**Kick-off: foot-mounted air cylinder, 350 mm stroke**

Builders of packing and transfer machines need a double-acting air cylinder on feet that pushes and pulls a guided load. We will make 10,000 a year. Other strokes follow later and should need no new forming tools.

**Work**
- At 5 bar: push at least 1,400 N, pull at least 1,250 N.
- Travel between stops: 350 to 352 mm.
- Load: 50 kg on its own guide, at up to 500 mm/s. It must land softly at both ends, adjustable on the machine.
- Supply up to 10 bar. No leak at 15 bar proof pressure.
- Two shifts, ten double strokes a minute, on filtered, unoiled air, at -10 to 60 °C.

**Fixed by the machine**
- Four M10 floor bolts, 59 mm across by 516 mm along the cylinder. The cylinder's axis is 50 mm above the floor.
- The load has an eye 16 mm wide on a 12 mm pin, with a head of up to 20 mm radius. Retracted, the pin is 58 mm outside the nearer bolt row.
- Some customers use their own coupling, on an M18 x 1.5 male rod thread with at least 25 mm usable.
- G3/8 ports to ISO 228-1, facing up. Customers fit speed controls there.
- One long side stands against the frame, so all settings are reached from the other.
- Customers' reed switches, fixed outside, must detect the piston.

**Limits**
- Width 95 mm, mass 5.5 kg.
- Seals renewable in a customer's workshop with common tools.
- Factory cost: EUR 40, assembled and tested.

---

## What the load asks for

A 1,400 N push at 5 bar needs 2,800 mm² of piston, or 59.7 mm of bore. The nearest common bores are 50, 63 and 80 mm. A 63 bore has 3,117 mm² and pushes 1,559 N. With a 20 mm rod it pulls 1,402 N.

The worst cases are:

- 10 bar against a blocked load: 3,117 N push and 2,804 N pull.
- 15 bar proof: 3,117 mm² x 1.5 MPa = 4.7 kN on each cover.
- Landing: ½ x 50 kg x (0.5 m/s)² = 6.3 J, plus the work of the driving air.

## Choosing the body

| Choice | Option | Result |
|---|---|---|
| Bore | 50 | 982 N at 5 bar: too weak |
| | **63** | enough force; covers 85 wide |
| | 80 | with the same wall and rod clearances the covers grow to about 97, over the 95 limit |
| Body | rolled or crimped shut | cannot be opened for new seals |
| | profiled barrel, covers screwed to it | needs its own extrusion and tapped holes in each barrel end |
| | **plain tube between covers, four tie rods** | stock tube and rod cut to any stroke; opens with a spanner |
| Tube | carbon steel, same 3.5 wall | adds 1.45 kg, about 6 kg in all; also shields the magnet |
| | **aluminium** | 4.6 kg in all; switches work through it |
| Landing | rubber bumpers | short travel, not adjustable |
| | **air cushion with needle** | about 17 mm of braking, set by a key |

The tie rods stand on a 64 mm square, outside the 70 mm tube. Customers can clamp switches to them.

## Keeping the joints shut from -10 to 60 °C

Each M10 rod is tightened to 12 N m, which gives about 12 / (0.2 x 0.010) = 6 kN. Four give 24 kN, five times the proof load.

Aluminium shrinks more than steel. At -10 °C the difference is about 0.15 mm over the 429 mm between the washers, and tube and rods together have a stiffness of about 70 kN/mm. That costs about 10 kN and leaves 14 kN, still about three times the proof load. At 60 °C the same effect raises each rod to about 9.4 kN, or about 10 kN under pressure.

The nuts sit in corner recesses 9.7 deep. The cast lips around them have wide 3 mm roots, because this is the most heavily loaded part of the casting.

## Stopping 50 kg softly

A 25 mm cushion ring stands on each side of the piston. Near the end of travel it enters a floating lip seal in the cover. The trapped air can then leave only through a 2.5 mm bypass and past a needle. On the return stroke, supply air lifts the seal and reaches the piston freely.

Both needles are on the same long side, so the covers are opposite-handed and each has its own casting. Each needle moves three turns, stays below the surface and is held by a wire ring.

The port passage is 8 mm. At 500 mm/s air moves through it at 3,117 x 0.5 / 50 = 31 m/s.

## Rod and piston stack

The M18 thread must pass through the rod seal without cutting it, so the rod has to be thicker than 18 mm, and 20 mm bar is the next common size. Buckling does not decide it. Taken as pinned over the 491 mm from clevis pin to piston when extended, the rod carries π² x 210,000 x 7,807 / 491² = 67 kN.

The front cushion ring, piston and rear cushion ring are clamped against a shoulder on the rod. The rear ring is threaded and serves as the nut, which saves a separate fastener. At 25 N m it clamps with about 8.9 kN, three times the pull at 10 bar.

A bronze bush guides the rod and an acetal ring guides the piston, so aluminium never slides on aluminium. The bush has 0.05 mm of play.

## Feet that come off without opening the cylinder

Feet clamped under the tie-rod nuts would release the tube joint whenever they were removed. So the tie-rod nuts stand 0.5 mm proud, and each foot is clamped against two of them by its own nuts. The tie rods run 14 mm past the covers. The foot stack uses 11.9 mm of that.

The bolt rows are 448 + 2 x (0.5 + 33.5) = 516 mm apart.

## Materials and processes at 10,000 a year

| Piece | Material | Process | What it asks of the shape |
|---|---|---|---|
| Covers | aluminium A380 | die cast, then turned, drilled and tapped | even walls, draft, stock on turned faces |
| Tube | aluminium 6063-T6 | sawn from hard-anodised cylinder tube | one section, lead-ins for the seals |
| Piston rod | steel C45 | turned from chromed bar | thread relief at the tip, lead-in for the seal |
| Piston | aluminium 6061-T6 | turned | bore and grooves in one chucking |
| Cushion ring and nut | aluminium 6061-T6 | turned, anodised | tapered nose |
| Needle | steel C10C | cold headed, thread rolled, turned | socket formed in heading |
| Tie rod | steel C45 | cut, threaded, zinc plated | chamfered ends |
| Foot | steel S355 | stamped and bent, plated | holes clear of the bend |
| Clevis | ductile iron | sand cast, machined | draft, stock on the eyes |
| Clevis pin | steel C45 | turned, drilled, ground | chamfers |

The cost aim decides the covers. Milling them from solid would cut the pockets and recesses 20,000 times a year, while a die forms them in one shot. It also favours stamped feet and stock tube and bar.

Bought parts are the seals, O-rings, magnet, wear ring, bush, nuts, washers, retaining rings and split pins.

## Order of assembly

1. Press the bush into the rod cover. Fit seals, needles and retaining rings to both covers.
2. Put the cushion ring, O-ring and piston on the rod. Tighten the cushion nut with thread locker.
3. Fit the magnet, piston seal and wear ring, and slide the piston into the greased tube.
4. Fit both covers with the ports in line, then the tie rods. Tighten crosswise.
5. Test for leaks and stroking.
6. Fit the feet, then the clevis, pin, washers and split pins.

## Check against the brief

| Target | Verdict |
|---|---|
| Push 1,400 N, pull 1,250 N | 1,559 and 1,402 N before friction; seal friction to be tested |
| Travel 350 to 352 mm | 350.5 nominal, about 350.3 with the tie rods tight; errors in tube, spigots and piston may together cost only 0.3 mm of travel, so their tolerances have to be set before release and checked on first parts |
| 10 bar working, 15 bar proof | missed at 60 °C, where the lips of the nut recesses may yield; clamp load is enough from -10 to 60 °C; leak test to be done |
| 50 kg at 500 mm/s, soft landing | open, with no margin at 5 bar, and to be tested; at 5 bar about 33 J must be absorbed, driving air included, and estimated capacity is 33 J with the exhaust throttled, 8 J with it vented freely; at 10 bar the need is 6.3 + 3,117 x 0.017 = 59 J, so the air trapped around the cushion ring must average 59 / (2,626 x 0.017) = 1.3 MPa, or 13 bar; with the exhaust throttled it starts at about 10 bar and gets there once squeezed by a sixth, but its peak must be measured against the 15 bar proof pressure |
| Duty on unoiled air | greased at assembly; wear and the grease's life to be tested from -10 to 60 °C, at 10 x 60 x 16 = 9,600 double strokes a day |
| Floor bolts, axis height | met: 59 x 516 mm, 50 mm |
| Eye and pin | met: gap 16.2, slot floor 27 from the pin, pin 58 outside the bolt row |
| M18 x 1.5, 25 mm usable | met: 32 mm |
| G3/8 ports up, settings on one side | met |
| Reed switches | magnet fitted; switching to be tested |
| Width 95 mm | met: 85 mm |
| Mass 5.5 kg | met: 4.6 kg |
| Seals renewable | met, but the clevis must be warmed to free its thread locker, and so must the cushion nut to renew the O-ring inside the piston |
| Other strokes | met: only tube, tie rods and piston rod change length |
| EUR 40 | not costed; die-cast covers, stamped feet and stock tube serve it, but pieces, assembly and testing must be priced before release |

Weak spots, of which I accept only the last:

- **Nut recesses.** Estimated stress at the lip roots is 140 MPa against a yield of 160. At 60 °C the lip edges may yield by about 0.1 %. The 12 N m torque must be kept to, and this needs a test. The covers must be thicker under the nuts, so that the lips stay safely below yield at 10 kN a rod; the thickness has to be worked out and adds some mass.
- **Feet.** Estimated stress beside the nuts is 160 MPa at 10 bar, also to be tested. Push and pull reverse it every double stroke, so fatigue at the holes must be calculated first.
- **Cushions.** They rely on the customer's speed controls for most of their capacity. The instructions call for controls that throttle the exhaust. Even then the 33 J at 5 bar only equals the need, and the capacity at 10 bar isn't known. The cushion rings and their bores must be longer; by how much is still to be calculated.
- **End positions.** Only air holds the rod there, and nothing stops it turning except the load.

The model below still has the thinner covers and the short cushions. I will not release it until they are changed and the feet's fatigue is settled.

design.py (build123d, millimetres) builds the pieces and their assembly, and ends with product, the parts list, where each made piece names the folder of its shop programs. Its other words: bodies: what moves as one, the first standing still; joins: how the copies of a body hold; joints: a tree, each at 0 in the pose drawn; holds_by: the pair that keeps a setting, or hand, or load; flexible: thin and springy; stops: copies that meet at the end of a range; order: each copy with the way it comes from, and how far; show: about six seconds of the product at work; stands: false if it is held, hung or bolted down; mounted: what a wall, door or bench holds; in_place: wound, tied or threaded where it sits; yearly: how many are made in a year; spec: the ratings, loads, sizes and flows of such a product.

FILE: design.py
"""Tie-rod air cylinder, 63 bore x 350 stroke, cushioned at both ends, on two feet, with a rod clevis."""
import math

from build123d import *


BORE, STROKE, TUBE_OD, AXIS_H, WORKING_BAR = 63, 350, 70, 50, 10
STROKE_SPARE = 0.5  # for tolerances, and because the tie rods shorten the tube by 0.2
TUBE_LEAD = 2.5  # 20 degree lead-in; its mouth is wider than the seated piston seal

# Covers: z runs from the outer face into the cylinder, the port looks along +y
COVER_W, COVER_R, BODY_T, COVER_T = 85, 10.5, 24, 31
DRAFT, CORE_DRAFT = 1, 2  # degrees from the parting at BODY_T
STOCK, PORT_STOCK = 0.5, 0.6  # on the turned faces of the castings; on the top, which is milled flat as the port's seat
TIE_PITCH, TIE_HOLE = 64, 10.6  # the cored holes are narrowest under the washers
TIE_RELIEF, TIE_LAND = 12.5, 2  # and are opened behind that land, or the corners freeze porous
RECESS_R, RECESS_WALL = 12.5, 2  # nut recesses, about each tie rod, for a socket spanner 24 across
RECESS_LIP, RECESS_ROOT = 10, 3  # blunt lips on a wide root keep the cast corners under yield at the tie rods' preload
NUT_PROUD = 0.5  # even a low nut stands out of its recess, so each foot is clamped flat between nuts
WALL, RIB, POCKET_DEPTH, POCKET_R, FLOOR_R, HUB_D = 3, 3, 18.5, 1.5, 0.8, 41  # the pockets' corners are rounded
NOSE_D, NOSE_L = 40, 10
SPIGOT_D, SPIGOT_L = 62.9, 6.5
GASKET_GROOVE = (60.6, 33.6, 2.1)  # each groove: floor diameter, start and width; this one for an O-ring 60 x 1.5, past the tube's lead-in
HOLLOW_ID, HOLLOW_OD, HOLLOW_RIB = 43, 55, 8  # cored out of the spigot
CUSHION_BORE, HEAD_FLOOR = 30, 4
CUSHION_GROOVE = (35.5, 30.1, 5.6)
ROD_HOLE = 23  # the wiping lip stands free in it and sheds its dirt
ROD_SEAL_GROOVE = (28, -8.5, 5)
BUSH_ID, BUSH_OD, BUSH_L, BUSH_AT = 20, 26, 15, -1  # ISO 2795
BUSH_TIGHT, BUSH_WIDE = 0.045, 0.05  # sold s7 outside and E7 inside; pressed into its H7 seat on a mandrel it closes to 20.02
PORT_D, PORT_PITCH, PORT_AT = 16.66, 1.337, 17  # G3/8 port, ISO 228-1, with a flat seat 23 across; taper R3/8 fittings fit too
PORT_THREAD, PORT_MOUTH, PORT_DRILL, PORT_DEPTH = 16.5, 17.2, 15.25, 25  # 12.5 of full thread and the tap's lead
PASSAGE, PASSAGE_OFF = 8, 2  # set off toward the piston, clear of the bush
PORT_BOSS_D, PORT_PAD_W, PORT_PAD_H, BOSS_R = 23, 26, 5, 0.5  # the bosses' roots are rounded

# Cushion valve: depths run from the cover's side
VALVE_AT, VALVE_BOSS_D, VALVE_MOUTH = 23, 14, 10
VALVE_BORE, MOUTH_DEPTH, LEAD_ANGLE = 9, 5.2, 60  # the O-ring passes clear of the retaining ring's groove, then up a lead-in into its bore
VALVE_THREAD, VALVE_DRILL, SEAT_DEPTH, SEAT_D = 22.5, 5.25, 24.5, 3  # the tap runs three pitches past the shut needle's thread
BYPASS_D, BYPASS_DEPTH = 2.5, 22
SNAP_DEPTH, SNAP_WIRE, SNAP_SLOT, SNAP_GAP = 1.4, 0.8, 1, 3  # DIN 7993 B10
NEEDLE_RIM_D, NEEDLE_RIM_L, SOCKET_AF, SOCKET_DEPTH = 9.9, 0.8, 4, 3
NEEDLE_HEAD_D, NEEDLE_HEAD_L = 8.9, 7.3
NEEDLE_ORING, NEEDLE_GROOVE = 6.5, (6.6, -6.4, 2.1)  # O-ring 6.5 x 1.5; it stays in its bore, past the lead-in, with the needle fully open
NEEDLE_D, NEEDLE_PITCH, NEEDLE_SHANK, NEEDLE_THREAD = 6, 0.75, 5.5, (-16, -8.3)  # M6 x 0.75, rolled
STEM_D, TIP_D, CONE_ANGLE = 3.6, 1.6, 15
SHUT_DEPTH, NEEDLE_TURNS, SET_TURNS = 4, 3, 2  # the head's depth when shut; it is set two of its three turns open
OVERRUN = 0.3  # forced so far past shut, the head lands on the bore's floor and spares the seat

# Piston and rod
PISTON_D, PISTON_W, DISH_D, DISH = 62.2, 22.5, 48, 1  # the dishes let air behind the piston at its stops
SEAL_GROOVE, MAGNET_GROOVE, WEAR_GROOVE = (53, 3.5, 4.2), (52, 9.2, 4.2), (59.9, 14.7, 6.2)
MAGNET_OD, MAGNET_W, MAGNET_GAP = 61, 4, 1
PISTON_CHAMFER = 0.5
PISTON_ORING_D, PISTON_ORING_L, PISTON_ORING_LEAD = 16.4, 2.1, 0.3  # for an O-ring 14 x 1.5
WEAR_T, WEAR_W, WEAR_GAP = 1.5, 6, 2  # 0.1 under the bore, so it bears before the rod cocks in the bush
RING_D, RING_L, RING_NOSE_D, RING_TAPER, RING_CHAMFER = 25, 24, 22.5, 3, 0.5  # cushion ring and cushion nut
HEX_AF, HEX_D, HEX_L = 19, 21.5, 7  # on the cushion nut, tightened to 25 N m; it passes clear through the seal
ROD_D, ROD_OUT = 19.97, 58  # the middle of 20 f7, chromed and polished
TIP_THREAD, TIP_L, ROD_PITCH, RELIEF_L, RELIEF = 18, 35, 1.5, 3, 1.15  # M18 x 1.5
FLATS_AF, FLATS_L, FLATS_R, ROD_LEAD = 18, 7, 1, 2.5
STUB_D, STUB_PLAY, STUB_THREAD_L, CENTRE_DEPTH = 14, 0.04, 21, 3  # M14 x 1.5, with a centre hole

# Tie rods, feet, clevis
TIE_D, TIE_THREAD_PITCH, TIE_OUT, TIE_THREAD_L, TIE_CHAMFER = 10, 1.25, 14, 28, 0.8  # M10 x 1.25, tightened to 12 N m (6 kN a rod)
NUT_AF, NUT_H, FOOT_NUT_H = 17, 8, 6
LOCK_OD, LOCK_T, LOCK_B = 18.1, 2.2, 3.5  # spring washer
FOOT_T, FOOT_L, FOOT_H, FOOT_BEND_R, FOOT_NOTCH_D, FOOT_TIE_HOLE = 3.2, 49.5, 34, 3, 41, 10.5
BOLT_HOLE, BOLT_PITCH, BOLT_AT = 11.5, 59, 33.5  # for M10 floor bolts, 516 apart along the cylinder
CLEVIS_L, CLEVIS_W, CLEVIS_H, NECK_L, EAR_R = 60, 34, 28, 15, 15
SLOT_W, SLOT_DEPTH, SLOT_R = 19, 27, 3
EYE_D, EYE_GAP, EYE_W, EYE_HOLE = 24, 16.2, 38, 12  # takes an eye 16 wide (ISO 12240-4) on a 12 pin
EYE_LEAD = 1.2  # the inner bosses rise at 30 degrees and lead the eye in
CLEVIS_ON = 26  # screwed so far onto the rod and held by thread locker
PIN_D, PIN_L, PIN_CHAMFER, PIN_HOLE, PIN_HOLES_APART = 11.95, 55.5, 1, 3.2, 46.4
WASHER_OD, WASHER_ID, WASHER_T = 24, 13, 2.5

SPIGOT_END = COVER_T + SPIGOT_L
RECESS_DEPTH = LOCK_T + NUT_H - NUT_PROUD
VALVE_BORE_DEPTH = SHUT_DEPTH + NEEDLE_HEAD_L + OVERRUN
TRAVEL = STROKE + STROKE_SPARE
LENGTH = 2 * SPIGOT_END + PISTON_W + TRAVEL
TUBE_L, TIE_L = LENGTH - 2 * COVER_T, LENGTH + 2 * TIE_OUT
PISTON_X = SPIGOT_END + TRAVEL
SHOULDER = ROD_OUT + PISTON_X + DISH - RING_L  # from the rod's tip
NUT_SEAT = SHOULDER + RING_L + PISTON_W - 2 * DISH
STUB_THREAD_AT, ROD_L = NUT_SEAT - 2 * ROD_PITCH, NUT_SEAT + STUB_THREAD_L
CLEVIS_X = CLEVIS_ON - ROD_OUT
NEEDLE_DEPTH = SHUT_DEPTH - SET_TURNS * NEEDLE_PITCH
CONE_START, NEEDLE_L = (SEAT_DEPTH - SHUT_DEPTH + (SEAT_D - d) / 2 / math.tan(math.radians(CONE_ANGLE)) for d in (STEM_D, TIP_D))
UP = (Align.CENTER, Align.CENTER, Align.MIN)


def tan(degrees):
    return math.tan(math.radians(degrees))


def revolved(*outline):
    """A solid about z from its outline, given as (diameter, z)."""
    with BuildPart() as solid:
        with BuildSketch(Plane.XZ):
            Polygon(*[(d / 2, z) for d, z in outline], align=None)
        revolve(axis=Axis.Z)
    return solid.part


def ring(inner, outer, start, width):
    return revolved((inner, start), (outer, start), (outer, start + width), (inner, start + width))


def cone(d, start, end, draft):
    """A drafted round, d across at its start, that narrows toward its end."""
    return revolved((0, start), (d, start), (d - 2 * abs(end - start) * tan(draft), end), (0, end))


def core(outline, depth, root=FLOOR_R):
    """A drafted pocket with a rounded floor, as the die forms it."""
    with BuildPart() as pocket:
        extrude(outline, depth, taper=CORE_DRAFT)
        fillet(pocket.edges().group_by(Axis.Z)[-1 if depth > 0 else 0], root)
    return pocket.part


def port_face(stock=0):
    return Plane((0, COVER_W / 2 + stock, PORT_AT), x_dir=(1, 0, 0), z_dir=(0, 1, 0))


def valve_face(side):
    return Plane((side * COVER_W / 2, 0, VALVE_AT), x_dir=(0, 1, 0), z_dir=(side, 0, 0))


def cover_casting(side, floor):
    """What the two die castings share. The needle is on the side x = side; the cushion bore ends at z = floor."""
    top, corners = SPIGOT_END + STOCK, PolarLocations(TIE_PITCH / math.sqrt(2), 4, start_angle=45)
    with BuildSketch(Plane.XY.offset(BODY_T)) as outline:
        with Locations((0, PORT_STOCK / 2)):
            RectangleRounded(COVER_W, COVER_W + PORT_STOCK, COVER_R)
    with BuildPart() as bosses:
        with BuildSketch(port_face(PORT_STOCK)):
            Circle(PORT_BOSS_D / 2)
            Rectangle(PORT_BOSS_D, BODY_T - PORT_AT, align=(Align.CENTER, Align.MAX))
        extrude(amount=-COVER_W / 2)
        with BuildSketch(port_face(PORT_STOCK)):
            with Locations((0, PORT_AT - BODY_T)):
                SlotOverall(PORT_PAD_W, 2 * PORT_PAD_H)
        extrude(amount=(GASKET_GROOVE[0] - COVER_W) / 2 - PORT_STOCK - 1)  # into the spigot's wall
        with BuildSketch(valve_face(side)):
            Circle(VALVE_BOSS_D / 2)
        extrude(amount=COVER_W / 2, both=True)
        extrude(outline.sketch, BODY_T, both=True, taper=DRAFT, mode=Mode.INTERSECT)
    with BuildPart() as cover:
        extrude(outline.sketch, -BODY_T, taper=DRAFT)
        add(cone(TUBE_OD, BODY_T, COVER_T + STOCK, DRAFT))  # collar
        fillet(cover.edges(Select.LAST).sort_by(Axis.Z)[0], FLOOR_R)
        add(cone(SPIGOT_D + 2 * STOCK, COVER_T + STOCK, top, DRAFT))
        fillet(cover.edges(Select.LAST).sort_by(Axis.Z)[0], FLOOR_R)
        with BuildSketch(mode=Mode.PRIVATE) as recesses:  # for the nuts, open to both sides of each corner
            with corners:
                Circle(RECESS_R)
                with PolarLocations(RECESS_R, 2, start_angle=-45, angular_range=180):
                    Rectangle(2 * RECESS_R, 2 * RECESS_LIP)
        add(core(recesses.sketch, RECESS_DEPTH, RECESS_ROOT), mode=Mode.SUBTRACT)
        with BuildSketch(mode=Mode.PRIVATE) as pockets:  # four pockets between hub, ribs and walls
            Rectangle(COVER_W - 2 * WALL, COVER_W - 2 * WALL)
            Circle(HUB_D / 2, mode=Mode.SUBTRACT)
            for turn in (45, -45):
                Rectangle(2 * COVER_W, RIB, rotation=turn, mode=Mode.SUBTRACT)
            with corners:
                Circle(RECESS_R + RECESS_WALL, mode=Mode.SUBTRACT)  # thin, and round all the way to the outer wall, or the corner freezes porous
            fillet(pockets.vertices().filter_by(lambda v: abs(v.Y) > 1), POCKET_R)
        add(core(pockets.sketch, POCKET_DEPTH), mode=Mode.SUBTRACT)
        with BuildSketch(Plane.XY.offset(top), mode=Mode.PRIVATE) as hollow:
            Circle(HOLLOW_OD / 2)
            Circle(HOLLOW_ID / 2, mode=Mode.SUBTRACT)
            with Locations((side * HOLLOW_OD / 2, 0)):
                Rectangle(HOLLOW_OD / 2, HOLLOW_RIB, mode=Mode.SUBTRACT)  # the rib carries the bypass
            fillet(hollow.vertices().filter_by(lambda v: abs(v.Y) > 1), POCKET_R)
        add(core(hollow.sketch, BODY_T - top), mode=Mode.SUBTRACT)
        add(bosses.part)
        fillet(cover.edges(Select.NEW), BOSS_R)
        with BuildSketch(Plane.XY.offset(top), mode=Mode.PRIVATE) as cushion_bore:
            Circle(CUSHION_BORE / 2)
        add(core(cushion_bore.sketch, floor - top), mode=Mode.SUBTRACT)
        with corners:
            add(cone(TIE_HOLE, RECESS_DEPTH, BODY_T, -CORE_DRAFT), mode=Mode.SUBTRACT)
            add(cone(TIE_RELIEF, BODY_T, RECESS_DEPTH + TIE_LAND, CORE_DRAFT), mode=Mode.SUBTRACT)
    return cover.part


def rod_cover_casting():
    with BuildPart() as cover:
        add(cover_casting(-1, BUSH_AT + BUSH_L))
        add(cone(HUB_D, 0, -NOSE_L - STOCK, DRAFT))
    return cover.part


def head_cover_casting():
    return cover_casting(1, HEAD_FLOOR)  # pocketed like the rod cover, with a blind hub


SPIGOT = [(SPIGOT_D - 0.8, SPIGOT_END), (SPIGOT_D, SPIGOT_END - 0.4), (SPIGOT_D, COVER_T), (TUBE_OD + 1, COVER_T)]
VALVE_LEAD = (VALVE_MOUTH - VALVE_BORE) / 2 / tan(LEAD_ANGLE / 2)


def machined_cover(casting, side):
    with BuildPart() as cover:
        add(casting)
        add(revolved((0, SPIGOT_END), *SPIGOT, (TUBE_OD + 1, SPIGOT_END + 1), (0, SPIGOT_END + 1)), mode=Mode.SUBTRACT)
        add(ring(GASKET_GROOVE[0], TUBE_OD, *GASKET_GROOVE[1:]), mode=Mode.SUBTRACT)
        add(ring(0, *CUSHION_GROOVE), mode=Mode.SUBTRACT)
        with Locations(port_face()):
            Box(COVER_W, COVER_W, 2 * PORT_STOCK, align=UP, mode=Mode.SUBTRACT)
            CounterSinkHole(PORT_D / 2, PORT_MOUTH / 2, PORT_THREAD, 90)
            Hole(PORT_DRILL / 2, PORT_DEPTH)
            with Locations((0, -PASSAGE_OFF)):
                Hole(PASSAGE / 2, COVER_W / 2 - RING_D / 2)
        with Locations(valve_face(side)):
            add(revolved((0, 0), (VALVE_MOUTH, 0), (VALVE_MOUTH, -MOUTH_DEPTH), (VALVE_BORE, -MOUTH_DEPTH - VALVE_LEAD),
                         (VALVE_BORE, -VALVE_BORE_DEPTH), (0, -VALVE_BORE_DEPTH)), mode=Mode.SUBTRACT)
            Hole(NEEDLE_D / 2, VALVE_THREAD)
            Hole(VALVE_DRILL / 2, SEAT_DEPTH)
            Hole(SEAT_D / 2, COVER_W / 2 - RING_D / 2)
            add(ring(0, VALVE_MOUTH + SNAP_WIRE, -SNAP_DEPTH - SNAP_SLOT / 2, SNAP_SLOT), mode=Mode.SUBTRACT)
        with Locations((side * (COVER_W / 2 - BYPASS_DEPTH), 0, SPIGOT_END)):
            Hole(BYPASS_D / 2, SPIGOT_END - VALVE_AT)
    return cover.part


NOSE = [(NOSE_D - 0.6, -NOSE_L), (NOSE_D, 0.3 - NOSE_L), (NOSE_D, 0), (HUB_D + 1, 0)]
BUSH_SEAT = [(BUSH_OD + 0.7, BUSH_AT + BUSH_L), (BUSH_OD, BUSH_AT + BUSH_L - 1), (BUSH_OD, BUSH_AT), (ROD_HOLE, BUSH_AT), (ROD_HOLE, -NOSE_L - 1)]


def make_rod_cover():
    with BuildPart() as cover:
        add(machined_cover(rod_cover_casting(), -1))
        add(revolved((0, -NOSE_L), *NOSE, (HUB_D + 1, -NOSE_L - 1), (0, -NOSE_L - 1)), mode=Mode.SUBTRACT)
        add(revolved((0, BUSH_AT + BUSH_L), *BUSH_SEAT, (0, -NOSE_L - 1)), mode=Mode.SUBTRACT)
        add(ring(0, *ROD_SEAL_GROOVE), mode=Mode.SUBTRACT)
    return cover.part


def make_head_cover():
    return machined_cover(head_cover_casting(), 1)


TUBE_MOUTH = BORE + 2 * TUBE_LEAD * tan(20)


def make_tube():
    return revolved((TUBE_MOUTH, 0), (TUBE_OD, 0), (TUBE_OD, TUBE_L), (TUBE_MOUTH, TUBE_L), (BORE, TUBE_L - TUBE_LEAD), (BORE, TUBE_LEAD))


LEAD_D = ROD_D - 2 * ROD_LEAD * tan(30)
ROD_TIP = [(TIP_THREAD - 2 * RELIEF, 0), (TIP_THREAD, RELIEF), (TIP_THREAD, TIP_L - RELIEF_L), (LEAD_D, TIP_L), (ROD_D, TIP_L + ROD_LEAD)]
ROD_STUB = [(STUB_D - 2 * RELIEF, ROD_L), (STUB_D - STUB_PLAY, ROD_L - RELIEF), (STUB_D - STUB_PLAY, SHOULDER), (ROD_D, SHOULDER)]


def make_piston_rod():
    with BuildPart() as rod:
        add(revolved((0, 0), *ROD_TIP, *reversed(ROD_STUB), (2 * CENTRE_DEPTH * tan(30), ROD_L), (0, ROD_L - CENTRE_DEPTH)))
        add(ring(TIP_THREAD - 2 * RELIEF, ROD_D, TIP_L - RELIEF_L, RELIEF_L), mode=Mode.SUBTRACT)  # thread relief
        with BuildSketch(Plane.XZ):  # spanner flats
            with Locations((0, TIP_L - 2 * FLATS_R)), GridLocations(FLATS_AF + ROD_D, 0, 2, 1):
                RectangleRounded(ROD_D, FLATS_L + 3 * FLATS_R, FLATS_R, align=(Align.CENTER, Align.MIN))
        extrude(amount=ROD_D, both=True, mode=Mode.SUBTRACT)
    return rod.part


ORING_SEAT = [(PISTON_ORING_D + 2 * PISTON_ORING_LEAD, DISH), (PISTON_ORING_D, DISH + PISTON_ORING_LEAD), (PISTON_ORING_D, DISH + PISTON_ORING_L),
              (STUB_D, DISH + PISTON_ORING_L)]


def make_piston():
    with BuildPart() as piston:
        Cylinder(PISTON_D / 2, PISTON_W, align=UP)
        chamfer(piston.edges().filter_by(GeomType.CIRCLE), PISTON_CHAMFER)
        for d, start, width in (SEAL_GROOVE, MAGNET_GROOVE, WEAR_GROOVE):
            add(ring(d, BORE, start, width), mode=Mode.SUBTRACT)
        with Locations(Plane.XY.offset(PISTON_W), Plane.YX):
            Hole(DISH_D / 2, DISH)
        add(revolved((0, DISH), *ORING_SEAT, (STUB_D, PISTON_W), (0, PISTON_W)), mode=Mode.SUBTRACT)
    return piston.part


RING = [(RING_NOSE_D, RING_L), (RING_D, RING_L - RING_TAPER), (RING_D, 0)]


def make_cushion_ring():
    return revolved(*RING, (STUB_D, 0), (STUB_D, RING_L - RING_CHAMFER), (STUB_D + 2 * RING_CHAMFER, RING_L))


NUT_L = RING_L + HEX_L
NUT_NOSE = [(HEX_AF, NUT_L), (HEX_D, NUT_L - (HEX_D - HEX_AF) / 2), (HEX_D, RING_L)]


def make_cushion_nut():
    """The head end's cushion ring is threaded: it clamps piston and front ring against the rod's shoulder."""
    with BuildPart() as nut:
        add(revolved(*NUT_NOSE, *RING, (STUB_D + 2 * RING_CHAMFER, 0), (STUB_D, RING_CHAMFER), (STUB_D, NUT_L)))
        with BuildSketch(Plane.XY.offset(RING_L)):
            Circle(RING_D / 2)
            RegularPolygon(HEX_AF / 2, 6, major_radius=False, mode=Mode.SUBTRACT)
        extrude(amount=HEX_L, mode=Mode.SUBTRACT)
    return nut.part


NEEDLE_HEAD = [(NEEDLE_RIM_D - 0.4, 0), (NEEDLE_RIM_D, -0.2), (NEEDLE_RIM_D, -NEEDLE_RIM_L), (NEEDLE_HEAD_D, -NEEDLE_RIM_L - VALVE_LEAD), (NEEDLE_HEAD_D, -NEEDLE_HEAD_L)]
NEEDLE_POINT = [(TIP_D, -NEEDLE_L), (STEM_D, -CONE_START), (STEM_D, NEEDLE_THREAD[0] - 1), (NEEDLE_SHANK, NEEDLE_THREAD[0])]


def make_needle():
    with BuildPart() as needle:
        add(revolved((0, 0), *NEEDLE_HEAD, (NEEDLE_SHANK, -NEEDLE_HEAD_L), *reversed(NEEDLE_POINT), (0, -NEEDLE_L)))
        add(cone(NEEDLE_D, *NEEDLE_THREAD, 0))
        add(ring(NEEDLE_GROOVE[0], VALVE_BORE, *NEEDLE_GROOVE[1:]), mode=Mode.SUBTRACT)
        with BuildSketch():
            RegularPolygon(SOCKET_AF / 2, 6, major_radius=False)
        extrude(amount=-SOCKET_DEPTH, mode=Mode.SUBTRACT)
    return needle.part


def make_tie_rod():
    with BuildPart() as rod:
        Cylinder(TIE_D / 2, TIE_L, align=UP)
        chamfer(rod.edges().filter_by(GeomType.CIRCLE), TIE_CHAMFER)
    return rod.part


def make_foot():
    """Its back lies on x = 0, its sole on z = 0 and points to -x."""
    with BuildPart() as foot:
        with BuildSketch(Plane.XZ) as section:
            Polygon((0, 0), (0, FOOT_H), (-FOOT_T, FOOT_H), (-FOOT_T, FOOT_T), (-FOOT_L, FOOT_T), (-FOOT_L, 0), align=None)
            fillet(section.vertices().sort_by_distance((-FOOT_T, FOOT_T, 0))[0], FOOT_BEND_R)
            fillet(section.vertices().sort_by_distance((0, 0, 0))[0], FOOT_BEND_R + FOOT_T)
        extrude(amount=COVER_W / 2, both=True)
        with Locations((-BOLT_AT, 0, FOOT_T)), GridLocations(0, BOLT_PITCH, 1, 2):
            Hole(BOLT_HOLE / 2)
        with BuildSketch(Plane.YZ):
            with Locations((0, AXIS_H)):
                Circle(FOOT_NOTCH_D / 2)  # clears the nose
                with GridLocations(TIE_PITCH, TIE_PITCH, 2, 2):
                    Circle(FOOT_TIE_HOLE / 2)
        extrude(amount=-FOOT_T, mode=Mode.SUBTRACT)
    return foot.part


def eye_boss(stock=0):
    face = EYE_GAP / 2 - stock
    return revolved((0, face), (EYE_D - 2 * (EYE_LEAD + stock) / tan(30), face), (EYE_D, EYE_GAP / 2 + EYE_LEAD), (EYE_D, EYE_W / 2 + stock), (0, EYE_W / 2 + stock))


def clevis_body():
    """The pin's axis is y, the neck points to +x; the casting parts at z = 0."""
    with BuildPart() as clevis:
        with BuildSketch() as plan:
            with Locations((-EAR_R - 1, 0)):
                Rectangle(CLEVIS_L + EAR_R, CLEVIS_W, align=(Align.MIN, Align.CENTER))
            RectangleRounded(2 * SLOT_DEPTH, SLOT_W, SLOT_R, mode=Mode.SUBTRACT)
        extrude(amount=CLEVIS_H / 2, both=True, taper=DRAFT)
        with BuildSketch(Plane.XZ):  # round ears
            Circle(EAR_R)
            Rectangle(CLEVIS_L, 2 * EAR_R, align=(Align.MIN, Align.CENTER))
        extrude(amount=CLEVIS_W, both=True, mode=Mode.INTERSECT)
        shoulder = CLEVIS_L - NECK_L
        with Locations(Plane.YZ):  # a 45 degree shoulder runs into the neck
            add(revolved((0, -EAR_R), (CLEVIS_H + 2 * (shoulder + EAR_R), -EAR_R), (CLEVIS_H, shoulder), (0, shoulder)), mode=Mode.INTERSECT)
            add(ring(0, CLEVIS_H, shoulder, NECK_L))
        with Locations(Plane.XZ, Plane.ZX):
            add(eye_boss())
    return clevis.part


def make_clevis():
    with BuildPart() as clevis:
        add(clevis_body())
        with Locations(Plane.XZ):
            Cylinder(EYE_HOLE / 2, EYE_W, mode=Mode.SUBTRACT)
        with Locations(Plane.YZ.offset(CLEVIS_L)):
            Hole(TIP_THREAD / 2, CLEVIS_L - SLOT_DEPTH + 1)
    return clevis.part


def make_clevis_pin():
    with BuildPart() as pin:
        Cylinder(PIN_D / 2, PIN_L)
        chamfer(pin.edges().filter_by(GeomType.CIRCLE), PIN_CHAMFER)
        with BuildSketch(Plane.XZ):
            with GridLocations(0, PIN_HOLES_APART, 1, 2):
                Circle(PIN_HOLE / 2)
        extrude(amount=PIN_D, both=True, mode=Mode.SUBTRACT)
    return pin.part


# Bought parts. Seals are drawn free, so they stand into what they press on.
def make_nut(thread, across, height):
    with BuildPart() as nut:
        with BuildSketch():
            RegularPolygon(across / 2, 6, major_radius=False)
        extrude(amount=height)
        add(revolved((thread, 0), (across, 0), (across + height / tan(30), height / 2), (across, height), (thread, height)), mode=Mode.INTERSECT)
    return nut.part


def make_spring_washer():
    with BuildPart() as washer:
        add(ring(LOCK_OD - 2 * LOCK_B, LOCK_OD, 0, LOCK_T))
        with Locations(Location((0, -LOCK_OD / 2, LOCK_T / 2), (0, 30, 0))):
            Box(0.5, LOCK_OD / 2, 4 * LOCK_T, mode=Mode.SUBTRACT)  # the slanting split
    return washer.part


def make_washer():
    return ring(WASHER_ID, WASHER_OD, 0, WASHER_T)


def split_ring(inner, outer, width, gap):
    """It is sprung open over the piston's lands, and closes in its groove."""
    with BuildPart() as band:
        add(ring(inner, outer, -width / 2, width))
        with Locations((0, outer / 2, 0)):
            Box(gap, outer / 2, width, mode=Mode.SUBTRACT)
    return band.part


def make_magnet():
    return split_ring(MAGNET_GROOVE[0], MAGNET_OD, MAGNET_W, MAGNET_GAP)


def make_wear_ring():
    return split_ring(WEAR_GROOVE[0], WEAR_GROOVE[0] + 2 * WEAR_T, WEAR_W, WEAR_GAP)


def make_o_ring(bore, cord=1.5):
    with BuildPart() as o_ring:
        Torus((bore + cord) / 2, cord / 2)
    return o_ring.part


def make_snap_ring():
    gap = math.degrees(2 * math.asin(SNAP_GAP / VALVE_MOUTH))
    with BuildPart() as snap:
        Torus(VALVE_MOUTH / 2, SNAP_WIRE / 2, major_angle=360 - gap, rotation=(0, 0, gap / 2))
    return snap.part


def make_bush():
    with BuildPart() as bush:
        add(ring(BUSH_ID + BUSH_WIDE, BUSH_OD + BUSH_TIGHT, 0, BUSH_L))
        chamfer(bush.edges().filter_by(GeomType.CIRCLE), 0.6)
    return bush.part


def make_rod_seal():
    """Its heel lies on z = 0; the wiping lip reaches out to the nose's face, and the two pressure lips open to +z."""
    return revolved((20.6, 0.3), (19.5, -1.5), (20.6, -1.5), (22.2, 0), (28, 0), (28, 2.5), (28.6, 4.2), (26.5, 4.8), (24, 2.8), (21.5, 4.8), (19.4, 4.2), (21, 2))


def make_piston_seal():
    with BuildPart() as seal:  # oval section, seals both ways
        with BuildSketch(Plane.XZ):
            with Locations(((BORE + SEAL_GROOVE[0]) / 4, 0)):
                SlotOverall(5.7, 3.4)
        revolve(axis=Axis.Z)
    return seal.part


def make_cushion_seal():
    """Trapped air presses its back, z = 0, on the groove's wall. Supply air lifts it, and passes round it and through the notches."""
    with BuildPart() as seal:
        add(revolved((27, 0), (34, 0), (34, 5), (30.5, 5), (29, 2.5), (26, 4.6), (24.4, 4), (25.4, 2)))
        with Locations((0, 0, 5)), PolarLocations(17, 6):
            Box(4.5, 5, 2.4, mode=Mode.SUBTRACT)
    return seal.part


def make_split_pin(d=2.8, length=18, eye_w=5.6, eye_h=6.4, opened=30):
    """Its eye stands on z = 0; its legs run down through the clevis pin and are bent apart."""
    gap, turn = 0.01 * d, math.radians(opened)
    r, h = (eye_w - d) / 2 + gap, eye_h - eye_w / 2
    r_foot = (h * h + gap * gap - r * r) / (2 * (r - gap))
    x, z = (r_foot + gap) * r / (r_foot + r), r_foot * h / (r_foot + r)
    x_bent, z_bent, tail = gap + d - d * math.cos(turn), -EYE_HOLE - d * math.sin(turn), length - EYE_HOLE - d * turn
    with BuildPart() as pin:
        with BuildSketch() as section:  # half-round wire
            Circle(d / 2)
            with Locations((gap - d, 0)):
                Rectangle(2 * d, 2 * d, mode=Mode.SUBTRACT)
        with BuildLine(Plane.XZ) as leg:
            Line((gap, 0), (gap, -EYE_HOLE))
            TangentArc((gap, -EYE_HOLE), (x_bent, z_bent), tangent=(0, -1))
            Line((x_bent, z_bent), (x_bent + tail * math.sin(turn), z_bent - tail * math.cos(turn)))
        sweep(section.sketch, path=leg.line)
        mirror(about=Plane.YZ)
        with BuildLine(Plane.XZ) as eye:
            foot = TangentArc((gap, 0), (x, z), tangent=(0, 1))
            loop = TangentArc((x, z), (-x, z), tangent=foot % 1)
            TangentArc((-x, z), (-gap, 0), tangent=loop % 1)
        sweep(section.sketch, path=eye.line)
    return pin.part


def on_axis(x, way=1, y=0, z=0):
    """A place at x, y and z off the cylinder's axis; the piece's z points along the cylinder (or back), its y up."""
    return Plane((x, y, AXIS_H + z), x_dir=(0, way, 0), z_dir=(way, 0, 0)).location


def middle(groove):
    return Location((0, 0, groove[1] + groove[2] / 2))


if __name__ == "__main__":
    covers = [on_axis(0), on_axis(LENGTH, -1)]
    valves = [cover * valve_face(side).location for cover, side in zip(covers, (-1, 1))]
    needles = [valve * Location((0, 0, -NEEDLE_DEPTH)) for valve in valves]
    piston = on_axis(PISTON_X)
    ties = [(y * TIE_PITCH / 2, z * TIE_PITCH / 2) for z in (-1, 1) for y in (-1, 1)]
    seats = [on_axis(x, way, y, z) for x, way in ((RECESS_DEPTH, -1), (LENGTH - RECESS_DEPTH, 1)) for y, z in ties]
    foot_seats = [on_axis(x, way, y, z) for x, way in ((-NUT_PROUD - FOOT_T, -1), (LENGTH + NUT_PROUD + FOOT_T, 1)) for y, z in ties[:2]]
    eye = Location((CLEVIS_X - CLEVIS_L, 0, AXIS_H))
    assembly = Compound(children=[
        on_axis(COVER_T) * make_tube(),  # Tube-1
        covers[0] * make_rod_cover(),  # Rod cover-1
        covers[1] * make_head_cover(),  # Head cover-1
        covers[0] * Location((0, 0, BUSH_AT)) * make_bush(),  # Bush-1
        covers[0] * Location((0, 0, ROD_SEAL_GROOVE[1])) * make_rod_seal(),  # Rod seal-1
        *[cover * middle(GASKET_GROOVE) * make_o_ring(60) for cover in covers],  # Tube gasket
        *[cover * Location((0, 0, CUSHION_GROOVE[1])) * make_cushion_seal() for cover in covers],  # Cushion seal
        *[needle * make_needle() for needle in needles],  # Cushion needle
        *[needle * middle(NEEDLE_GROOVE) * make_o_ring(NEEDLE_ORING) for needle in needles],  # Needle seal
        *[valve * Location((0, 0, -SNAP_DEPTH)) * make_snap_ring() for valve in valves],  # Retaining ring
        on_axis(-ROD_OUT) * make_piston_rod(),  # Piston rod-1
        piston * make_piston(),  # Piston-1
        on_axis(PISTON_X + DISH, -1) * make_cushion_ring(),  # Cushion ring-1
        on_axis(NUT_SEAT - ROD_OUT) * make_cushion_nut(),  # Cushion nut-1
        on_axis(PISTON_X + DISH + PISTON_ORING_L / 2) * make_o_ring(STUB_D),  # Piston gasket-1
        piston * middle(SEAL_GROOVE) * make_piston_seal(),  # Piston seal-1
        piston * middle(MAGNET_GROOVE) * make_magnet(),  # Magnet-1
        piston * middle(WEAR_GROOVE) * make_wear_ring(),  # Wear ring-1
        *[on_axis(-TIE_OUT, 1, y, z) * make_tie_rod() for y, z in ties],  # Tie rod
        *[seat * make_spring_washer() for seat in seats + foot_seats],  # Spring washer
        *[seat * Location((0, 0, LOCK_T)) * make_nut(TIE_D, NUT_AF, NUT_H) for seat in seats],  # Tie-rod nut
        *[seat * Location((0, 0, LOCK_T)) * make_nut(TIE_D, NUT_AF, FOOT_NUT_H) for seat in foot_seats],  # Foot nut
        Location((-NUT_PROUD, 0, 0)) * make_foot(),  # Foot-1
        Location((LENGTH + NUT_PROUD, 0, 0), (0, 0, 180)) * make_foot(),  # Foot-2
        eye * make_clevis(),  # Clevis-1
        eye * Rotation(90, 0, 0) * make_clevis_pin(),  # Clevis pin-1
        *[eye * Rotation(turn, 0, 0) * Location((0, 0, EYE_W / 2)) * make_washer() for turn in (90, -90)],  # Washer
        *[eye * Location((0, y * PIN_HOLES_APART / 2, EYE_HOLE / 2)) * make_split_pin() for y in (-1, 1)],  # Split pin
    ])


def thread(male, d, pitch, start, end):
    return {"male": male, "d": d, "pitch": pitch, "from": list(start), "to": list(end)}


def cover_threads(side):
    return [thread(False, NEEDLE_D, NEEDLE_PITCH, *[valve_face(side).from_local_coords((0, 0, -depth)) for depth in (VALVE_BORE_DEPTH, VALVE_THREAD)]),
            thread(False, PORT_D, PORT_PITCH, *[port_face().from_local_coords((0, 0, -depth)) for depth in (0, PORT_THREAD)])]


def put(way, travel, *copies):
    return {"put": list(copies), "from": way, "travel": travel}


def numbered(name, numbers):
    return [f"{name}-{n}" for n in numbers]


FRONT, BACK, NEAR, FAR = [-1, 0, 0], [1, 0, 0], [0, -1, 0], [0, 1, 0]
NEEDLE_OPEN, NEEDLE_SHUT = 360 * (SET_TURNS - NEEDLE_TURNS), 360 * SET_TURNS
ENDS = [(1, "Rod cover-1", "rod needle", VALVE_AT), (2, "Head cover-1", "head needle", LENGTH - VALVE_AT)]


def cover_steps(n, inward):
    return [put(inward, 15, f"Cushion seal-{n}"), put(inward, 10, f"Tube gasket-{n}"),
            {"group": f"needle {n}", "steps": [{"put": [f"Cushion needle-{n}"]}, put(FAR, 25, f"Needle seal-{n}")]},
            put(NEAR, 30, f"@needle {n}"), put(NEAR, 5, f"Retaining ring-{n}")]


def air_ways(needle, port_x, inward, home):
    """From a port to its chamber: freely at mid-stroke, and only past the needle when the piston is home."""
    way, low = {"of": "air", "bar": WORKING_BAR, "in": [port_x, 0, AXIS_H + COVER_W / 2 - 3]}, AXIS_H - (HOLLOW_ID + HOLLOW_OD) / 4
    return [{**way, "out": [port_x + inward * BORE, 0, low], "open": {"stroke.slide": STROKE / 2}, "bore": PASSAGE},
            {**way, "out": [port_x + inward * (COVER_T - PORT_AT), 0, low], "open": {"stroke.slide": home, needle: NEEDLE_OPEN}, "shut": {"stroke.slide": home, needle: NEEDLE_SHUT}}]


product = {
    "name": "Tie-rod air cylinder 63 x 350 with feet and rod clevis",
    "yearly": 10000,
    "pieces": {
        "Tube": {"folder": "tube", "material": "aluminium 6063-T6", "finish": "anodised aluminium"},
        "Rod cover": {"folder": "rod_cover", "material": "aluminium A380", "finish": "aluminium", "threads": cover_threads(-1)},
        "Head cover": {"folder": "head_cover", "material": "aluminium A380", "finish": "aluminium", "threads": cover_threads(1)},
        "Piston rod": {"folder": "piston_rod", "material": "steel C45", "finish": "chrome",
                       "threads": [thread(True, TIP_THREAD, ROD_PITCH, (0, 0, 0), (0, 0, TIP_L - RELIEF_L)), thread(True, STUB_D, ROD_PITCH, (0, 0, STUB_THREAD_AT), (0, 0, ROD_L))]},
        "Piston": {"folder": "piston", "material": "aluminium 6061-T6", "finish": "aluminium"},
        "Cushion ring": {"folder": "cushion_ring", "material": "aluminium 6061-T6", "finish": "anodised aluminium"},
        "Cushion nut": {"folder": "cushion_nut", "material": "aluminium 6061-T6", "finish": "anodised aluminium",
                        "threads": [thread(False, STUB_D, ROD_PITCH, (0, 0, 0), (0, 0, NUT_L))]},
        "Cushion needle": {"folder": "needle", "material": "cold-heading steel C10C", "finish": "zinc steel",
                           "threads": [thread(True, NEEDLE_D, NEEDLE_PITCH, *[(0, 0, z) for z in NEEDLE_THREAD])]},
        "Tie rod": {"folder": "tie_rod", "material": "steel C45", "finish": "zinc steel",
                    "threads": [thread(True, TIE_D, TIE_THREAD_PITCH, (0, 0, z), (0, 0, z + TIE_THREAD_L)) for z in (0, TIE_L - TIE_THREAD_L)]},
        "Foot": {"folder": "foot", "material": "structural steel S355", "finish": "zinc steel"},  # the cold-forming grade S355MC, EN 10149-2
        "Clevis": {"folder": "clevis", "material": "ductile iron", "finish": "#6b6b68 paint",
                   "threads": [thread(False, TIP_THREAD, ROD_PITCH, (SLOT_DEPTH, 0, 0), (CLEVIS_L, 0, 0))]},
        "Clevis pin": {"folder": "clevis_pin", "material": "steel C45", "finish": "#6b6b68 steel"},
        **{name: {"bought": f"hexagon nut M10 x 1.25, JIS B 1181, {NUT_AF} across flats x {height}", "material": "zinc steel", "finish": "zinc steel",
                  "threads": [thread(False, TIE_D, TIE_THREAD_PITCH, (0, 0, 0), (0, 0, height))]} for name, height in (("Tie-rod nut", NUT_H), ("Foot nut", FOOT_NUT_H))},
        "Spring washer": {"bought": "spring lock washer M10, DIN 127 B, 10.2 x 18.1 x 2.2", "material": "zinc steel", "finish": "zinc steel", "grams": 2.6},
        "Washer": {"bought": "ISO7089 M12", "material": "mild steel", "finish": "#6b6b68 steel"},
        "Split pin": {"bought": "opened split pin ISO1234 3.2 x 18, in 12 mm pin, phosphated steel", "material": "mild steel", "finish": "#6b6b68 steel", "grams": 1.3},
        "Retaining ring": {"bought": "round wire snap ring DIN 7993 B10, in a bore 10, wire 0.8", "material": "spring steel", "finish": "blackened steel", "grams": 0.11, "flexible": True},
        "Bush": {"bought": "sintered bronze bush 20 E7 x 26 s7 x 15", "material": "sintered bronze", "finish": "bronze", "grams": 21},
        "Rod seal": {"bought": "pneumatic rod seal with wiper lip 20 x 28 x 4.8/6.3, NBR, 16 bar", "material": "rubber NBR", "finish": "black rubber", "grams": 1.4},
        "Piston seal": {"bought": "double-acting pneumatic piston seal 63 x 53 x 3.4, NBR, 16 bar", "material": "rubber NBR", "finish": "black rubber", "grams": 3.7},
        "Cushion seal": {"bought": "floating pneumatic cushion lip seal 25 x 34 x 5, polyurethane, 16 bar", "material": "rubber PU", "finish": "#d9c38a rubber", "grams": 2},
        "Wear ring": {"bought": "split piston guide ring 63 x 60 x 6, acetal", "material": "acetal (POM)", "finish": "white plastic", "grams": 2.4, "flexible": True},
        "Magnet": {"bought": "split flexible ring magnet 61 x 52 x 4, NBR-bonded ferrite, magnetised along", "material": "rubber NBR", "finish": "dark brown rubber", "grams": 12},  # mostly ferrite, in NBR
        "Tube gasket": {"bought": "ORING 60x1.5", "material": "rubber NBR"},
        "Piston gasket": {"bought": "ORING 14x1.5", "material": "rubber NBR"},
        "Needle seal": {"bought": f"ORING {NEEDLE_ORING}x1.5", "material": "rubber NBR"},
    },
    "bodies": {  # the cushion seals float 0.6 in their grooves; wear ring, clevis pin and washers are free to turn in their seats
        "barrel": ["Tube-1"],
        "rod": ["Piston rod-1", "Piston-1", "Cushion ring-1", "Cushion nut-1", "Piston gasket-1", "Piston seal-1", "Magnet-1", "Wear ring-1",
                "Clevis-1", "Clevis pin-1", "Washer-1", "Washer-2", "Split pin-1", "Split pin-2"],
        **{needle: [f"Cushion needle-{n}", f"Needle seal-{n}"] for n, _, needle, _ in ENDS},
    },
    "joins": [["Bush-1", "Rod cover-1", "press"], ["Clevis-1", "Piston rod-1", "glue"], ["Cushion nut-1", "Piston rod-1", "glue"]],  # "glue" is a screw thread with thread locker
    "joints": [
        {"name": "stroke", "type": "turn-slide", "on": "barrel", "moves": "rod", "at": [0, 0, AXIS_H], "axis": FRONT, "range": [0, TRAVEL], "holds_by": "load"},
        *[{"name": needle, "type": "screw", "on": "barrel", "moves": needle, "at": [x, -COVER_W / 2, AXIS_H], "axis": FAR, "pitch": NEEDLE_PITCH,
           "range": [NEEDLE_OPEN, NEEDLE_SHUT], "holds_by": [f"Needle seal-{n}", cover]} for n, cover, needle, x in ENDS],
    ],
    "stops": [
        {"joint": "stroke.slide", "at": 0, "between": ["Piston-1", "Head cover-1"]},
        {"joint": "stroke.slide", "at": TRAVEL, "between": ["Piston-1", "Rod cover-1"]},
        *[{"joint": needle, "at": NEEDLE_SHUT, "between": [f"Cushion needle-{n}", cover]} for n, cover, needle, _ in ENDS],
        *[{"joint": needle, "at": NEEDLE_OPEN, "between": [f"Cushion needle-{n}", f"Retaining ring-{n}"]} for n, _, needle, _ in ENDS],
    ],
    "order": [  # nuts, needles and clevis are screwed on; seals are stretched or folded into their grooves, the split magnet, wear ring and retaining rings sprung in
        {"group": "rod cover", "steps": [{"put": ["Rod cover-1"]}, put(BACK, 45, "Bush-1"), put(FRONT, 10, "Rod seal-1"), *cover_steps(1, BACK)]},
        {"group": "head cover", "steps": [{"put": ["Head cover-1"]}, *cover_steps(2, FRONT)]},
        {"group": "piston", "steps": [{"put": ["Piston rod-1"]}, put(BACK, 85, "Cushion ring-1"), put(BACK, 60, "Piston gasket-1"), put(BACK, 60, "Piston-1"),
                                      put(BACK, 25, "Cushion nut-1"), put(BACK, 50, "Magnet-1"), put(BACK, 60, "Piston seal-1"), put(BACK, 45, "Wear ring-1")]},
        {"put": ["Tube-1"]}, put(BACK, 480, "@piston"), put(FRONT, 100, "@rod cover"), put(BACK, 40, "@head cover"),
        put(BACK, 470, *numbered("Tie rod", range(1, 5))),
        put(FRONT, 30, *numbered("Spring washer", range(1, 5))), put(FRONT, 30, *numbered("Tie-rod nut", range(1, 5))),
        put(BACK, 30, *numbered("Spring washer", range(5, 9))), put(BACK, 30, *numbered("Tie-rod nut", range(5, 9))),
        put(FRONT, 60, "Foot-1"), put(FRONT, 15, *numbered("Spring washer", (9, 10))), put(FRONT, 15, *numbered("Foot nut", (1, 2))),
        put(BACK, 20, "Foot-2"), put(BACK, 15, *numbered("Spring washer", (11, 12))), put(BACK, 15, *numbered("Foot nut", (3, 4))),
        put(FRONT, 30, "Clevis-1"), put(NEAR, 50, "Clevis pin-1"), put(NEAR, 12, "Washer-1"), put(FAR, 12, "Washer-2"),
        {"put": ["Split pin-1", "Split pin-2"], "in_place": "opened"},  # pushed in straight from above, then spread
    ],
    "show": [{"move": {"stroke.slide": TRAVEL}, "seconds": 2}, {"move": {"rod needle": 360, "head needle": 360}, "seconds": 1},
             {"move": {"stroke.slide": 0}, "seconds": 2}, {"move": {"rod needle": 0, "head needle": 0}, "seconds": 1}],
    "stands": False,
    "mounted": ["Foot-1", "Foot-2"],
    "spec": {
        "size": [EAR_R + CLEVIS_L - CLEVIS_X + LENGTH + NUT_PROUD + FOOT_L, COVER_W, AXIS_H + COVER_W / 2],
        "grams": 4600,
        "mates": [["Rod cover-1", "G3/8 port"], ["Head cover-1", "G3/8 port"],
                  ["Piston rod-1", "M18x1.5"], ["Foot-1", f"holes {BOLT_PITCH}"], ["Foot-2", f"holes {BOLT_PITCH}"], ["Clevis-1", f"clevis {EYE_GAP} wide, pin {EYE_HOLE}"]],
        "work": [{"drive": "stroke.slide", "by": "fluid", "out": "stroke.slide", "travel": STROKE, "newtons": 1500, "rated": 1559}],  # at 5 bar
        "loads": [{"in": "Tube-1", "bar": WORKING_BAR}, *[{"on": "Clevis pin-1", "newtons": round(WORKING_BAR / 10 * math.pi / 4 * (BORE ** 2 - rod ** 2)), "way": way}
                                                          for rod, way in ((0, BACK), (ROD_D, FRONT))]],
        "flows": [*air_ways("rod needle", PORT_AT, 1, TRAVEL), *air_ways("head needle", LENGTH - PORT_AT, -1, 0)],
    },
}
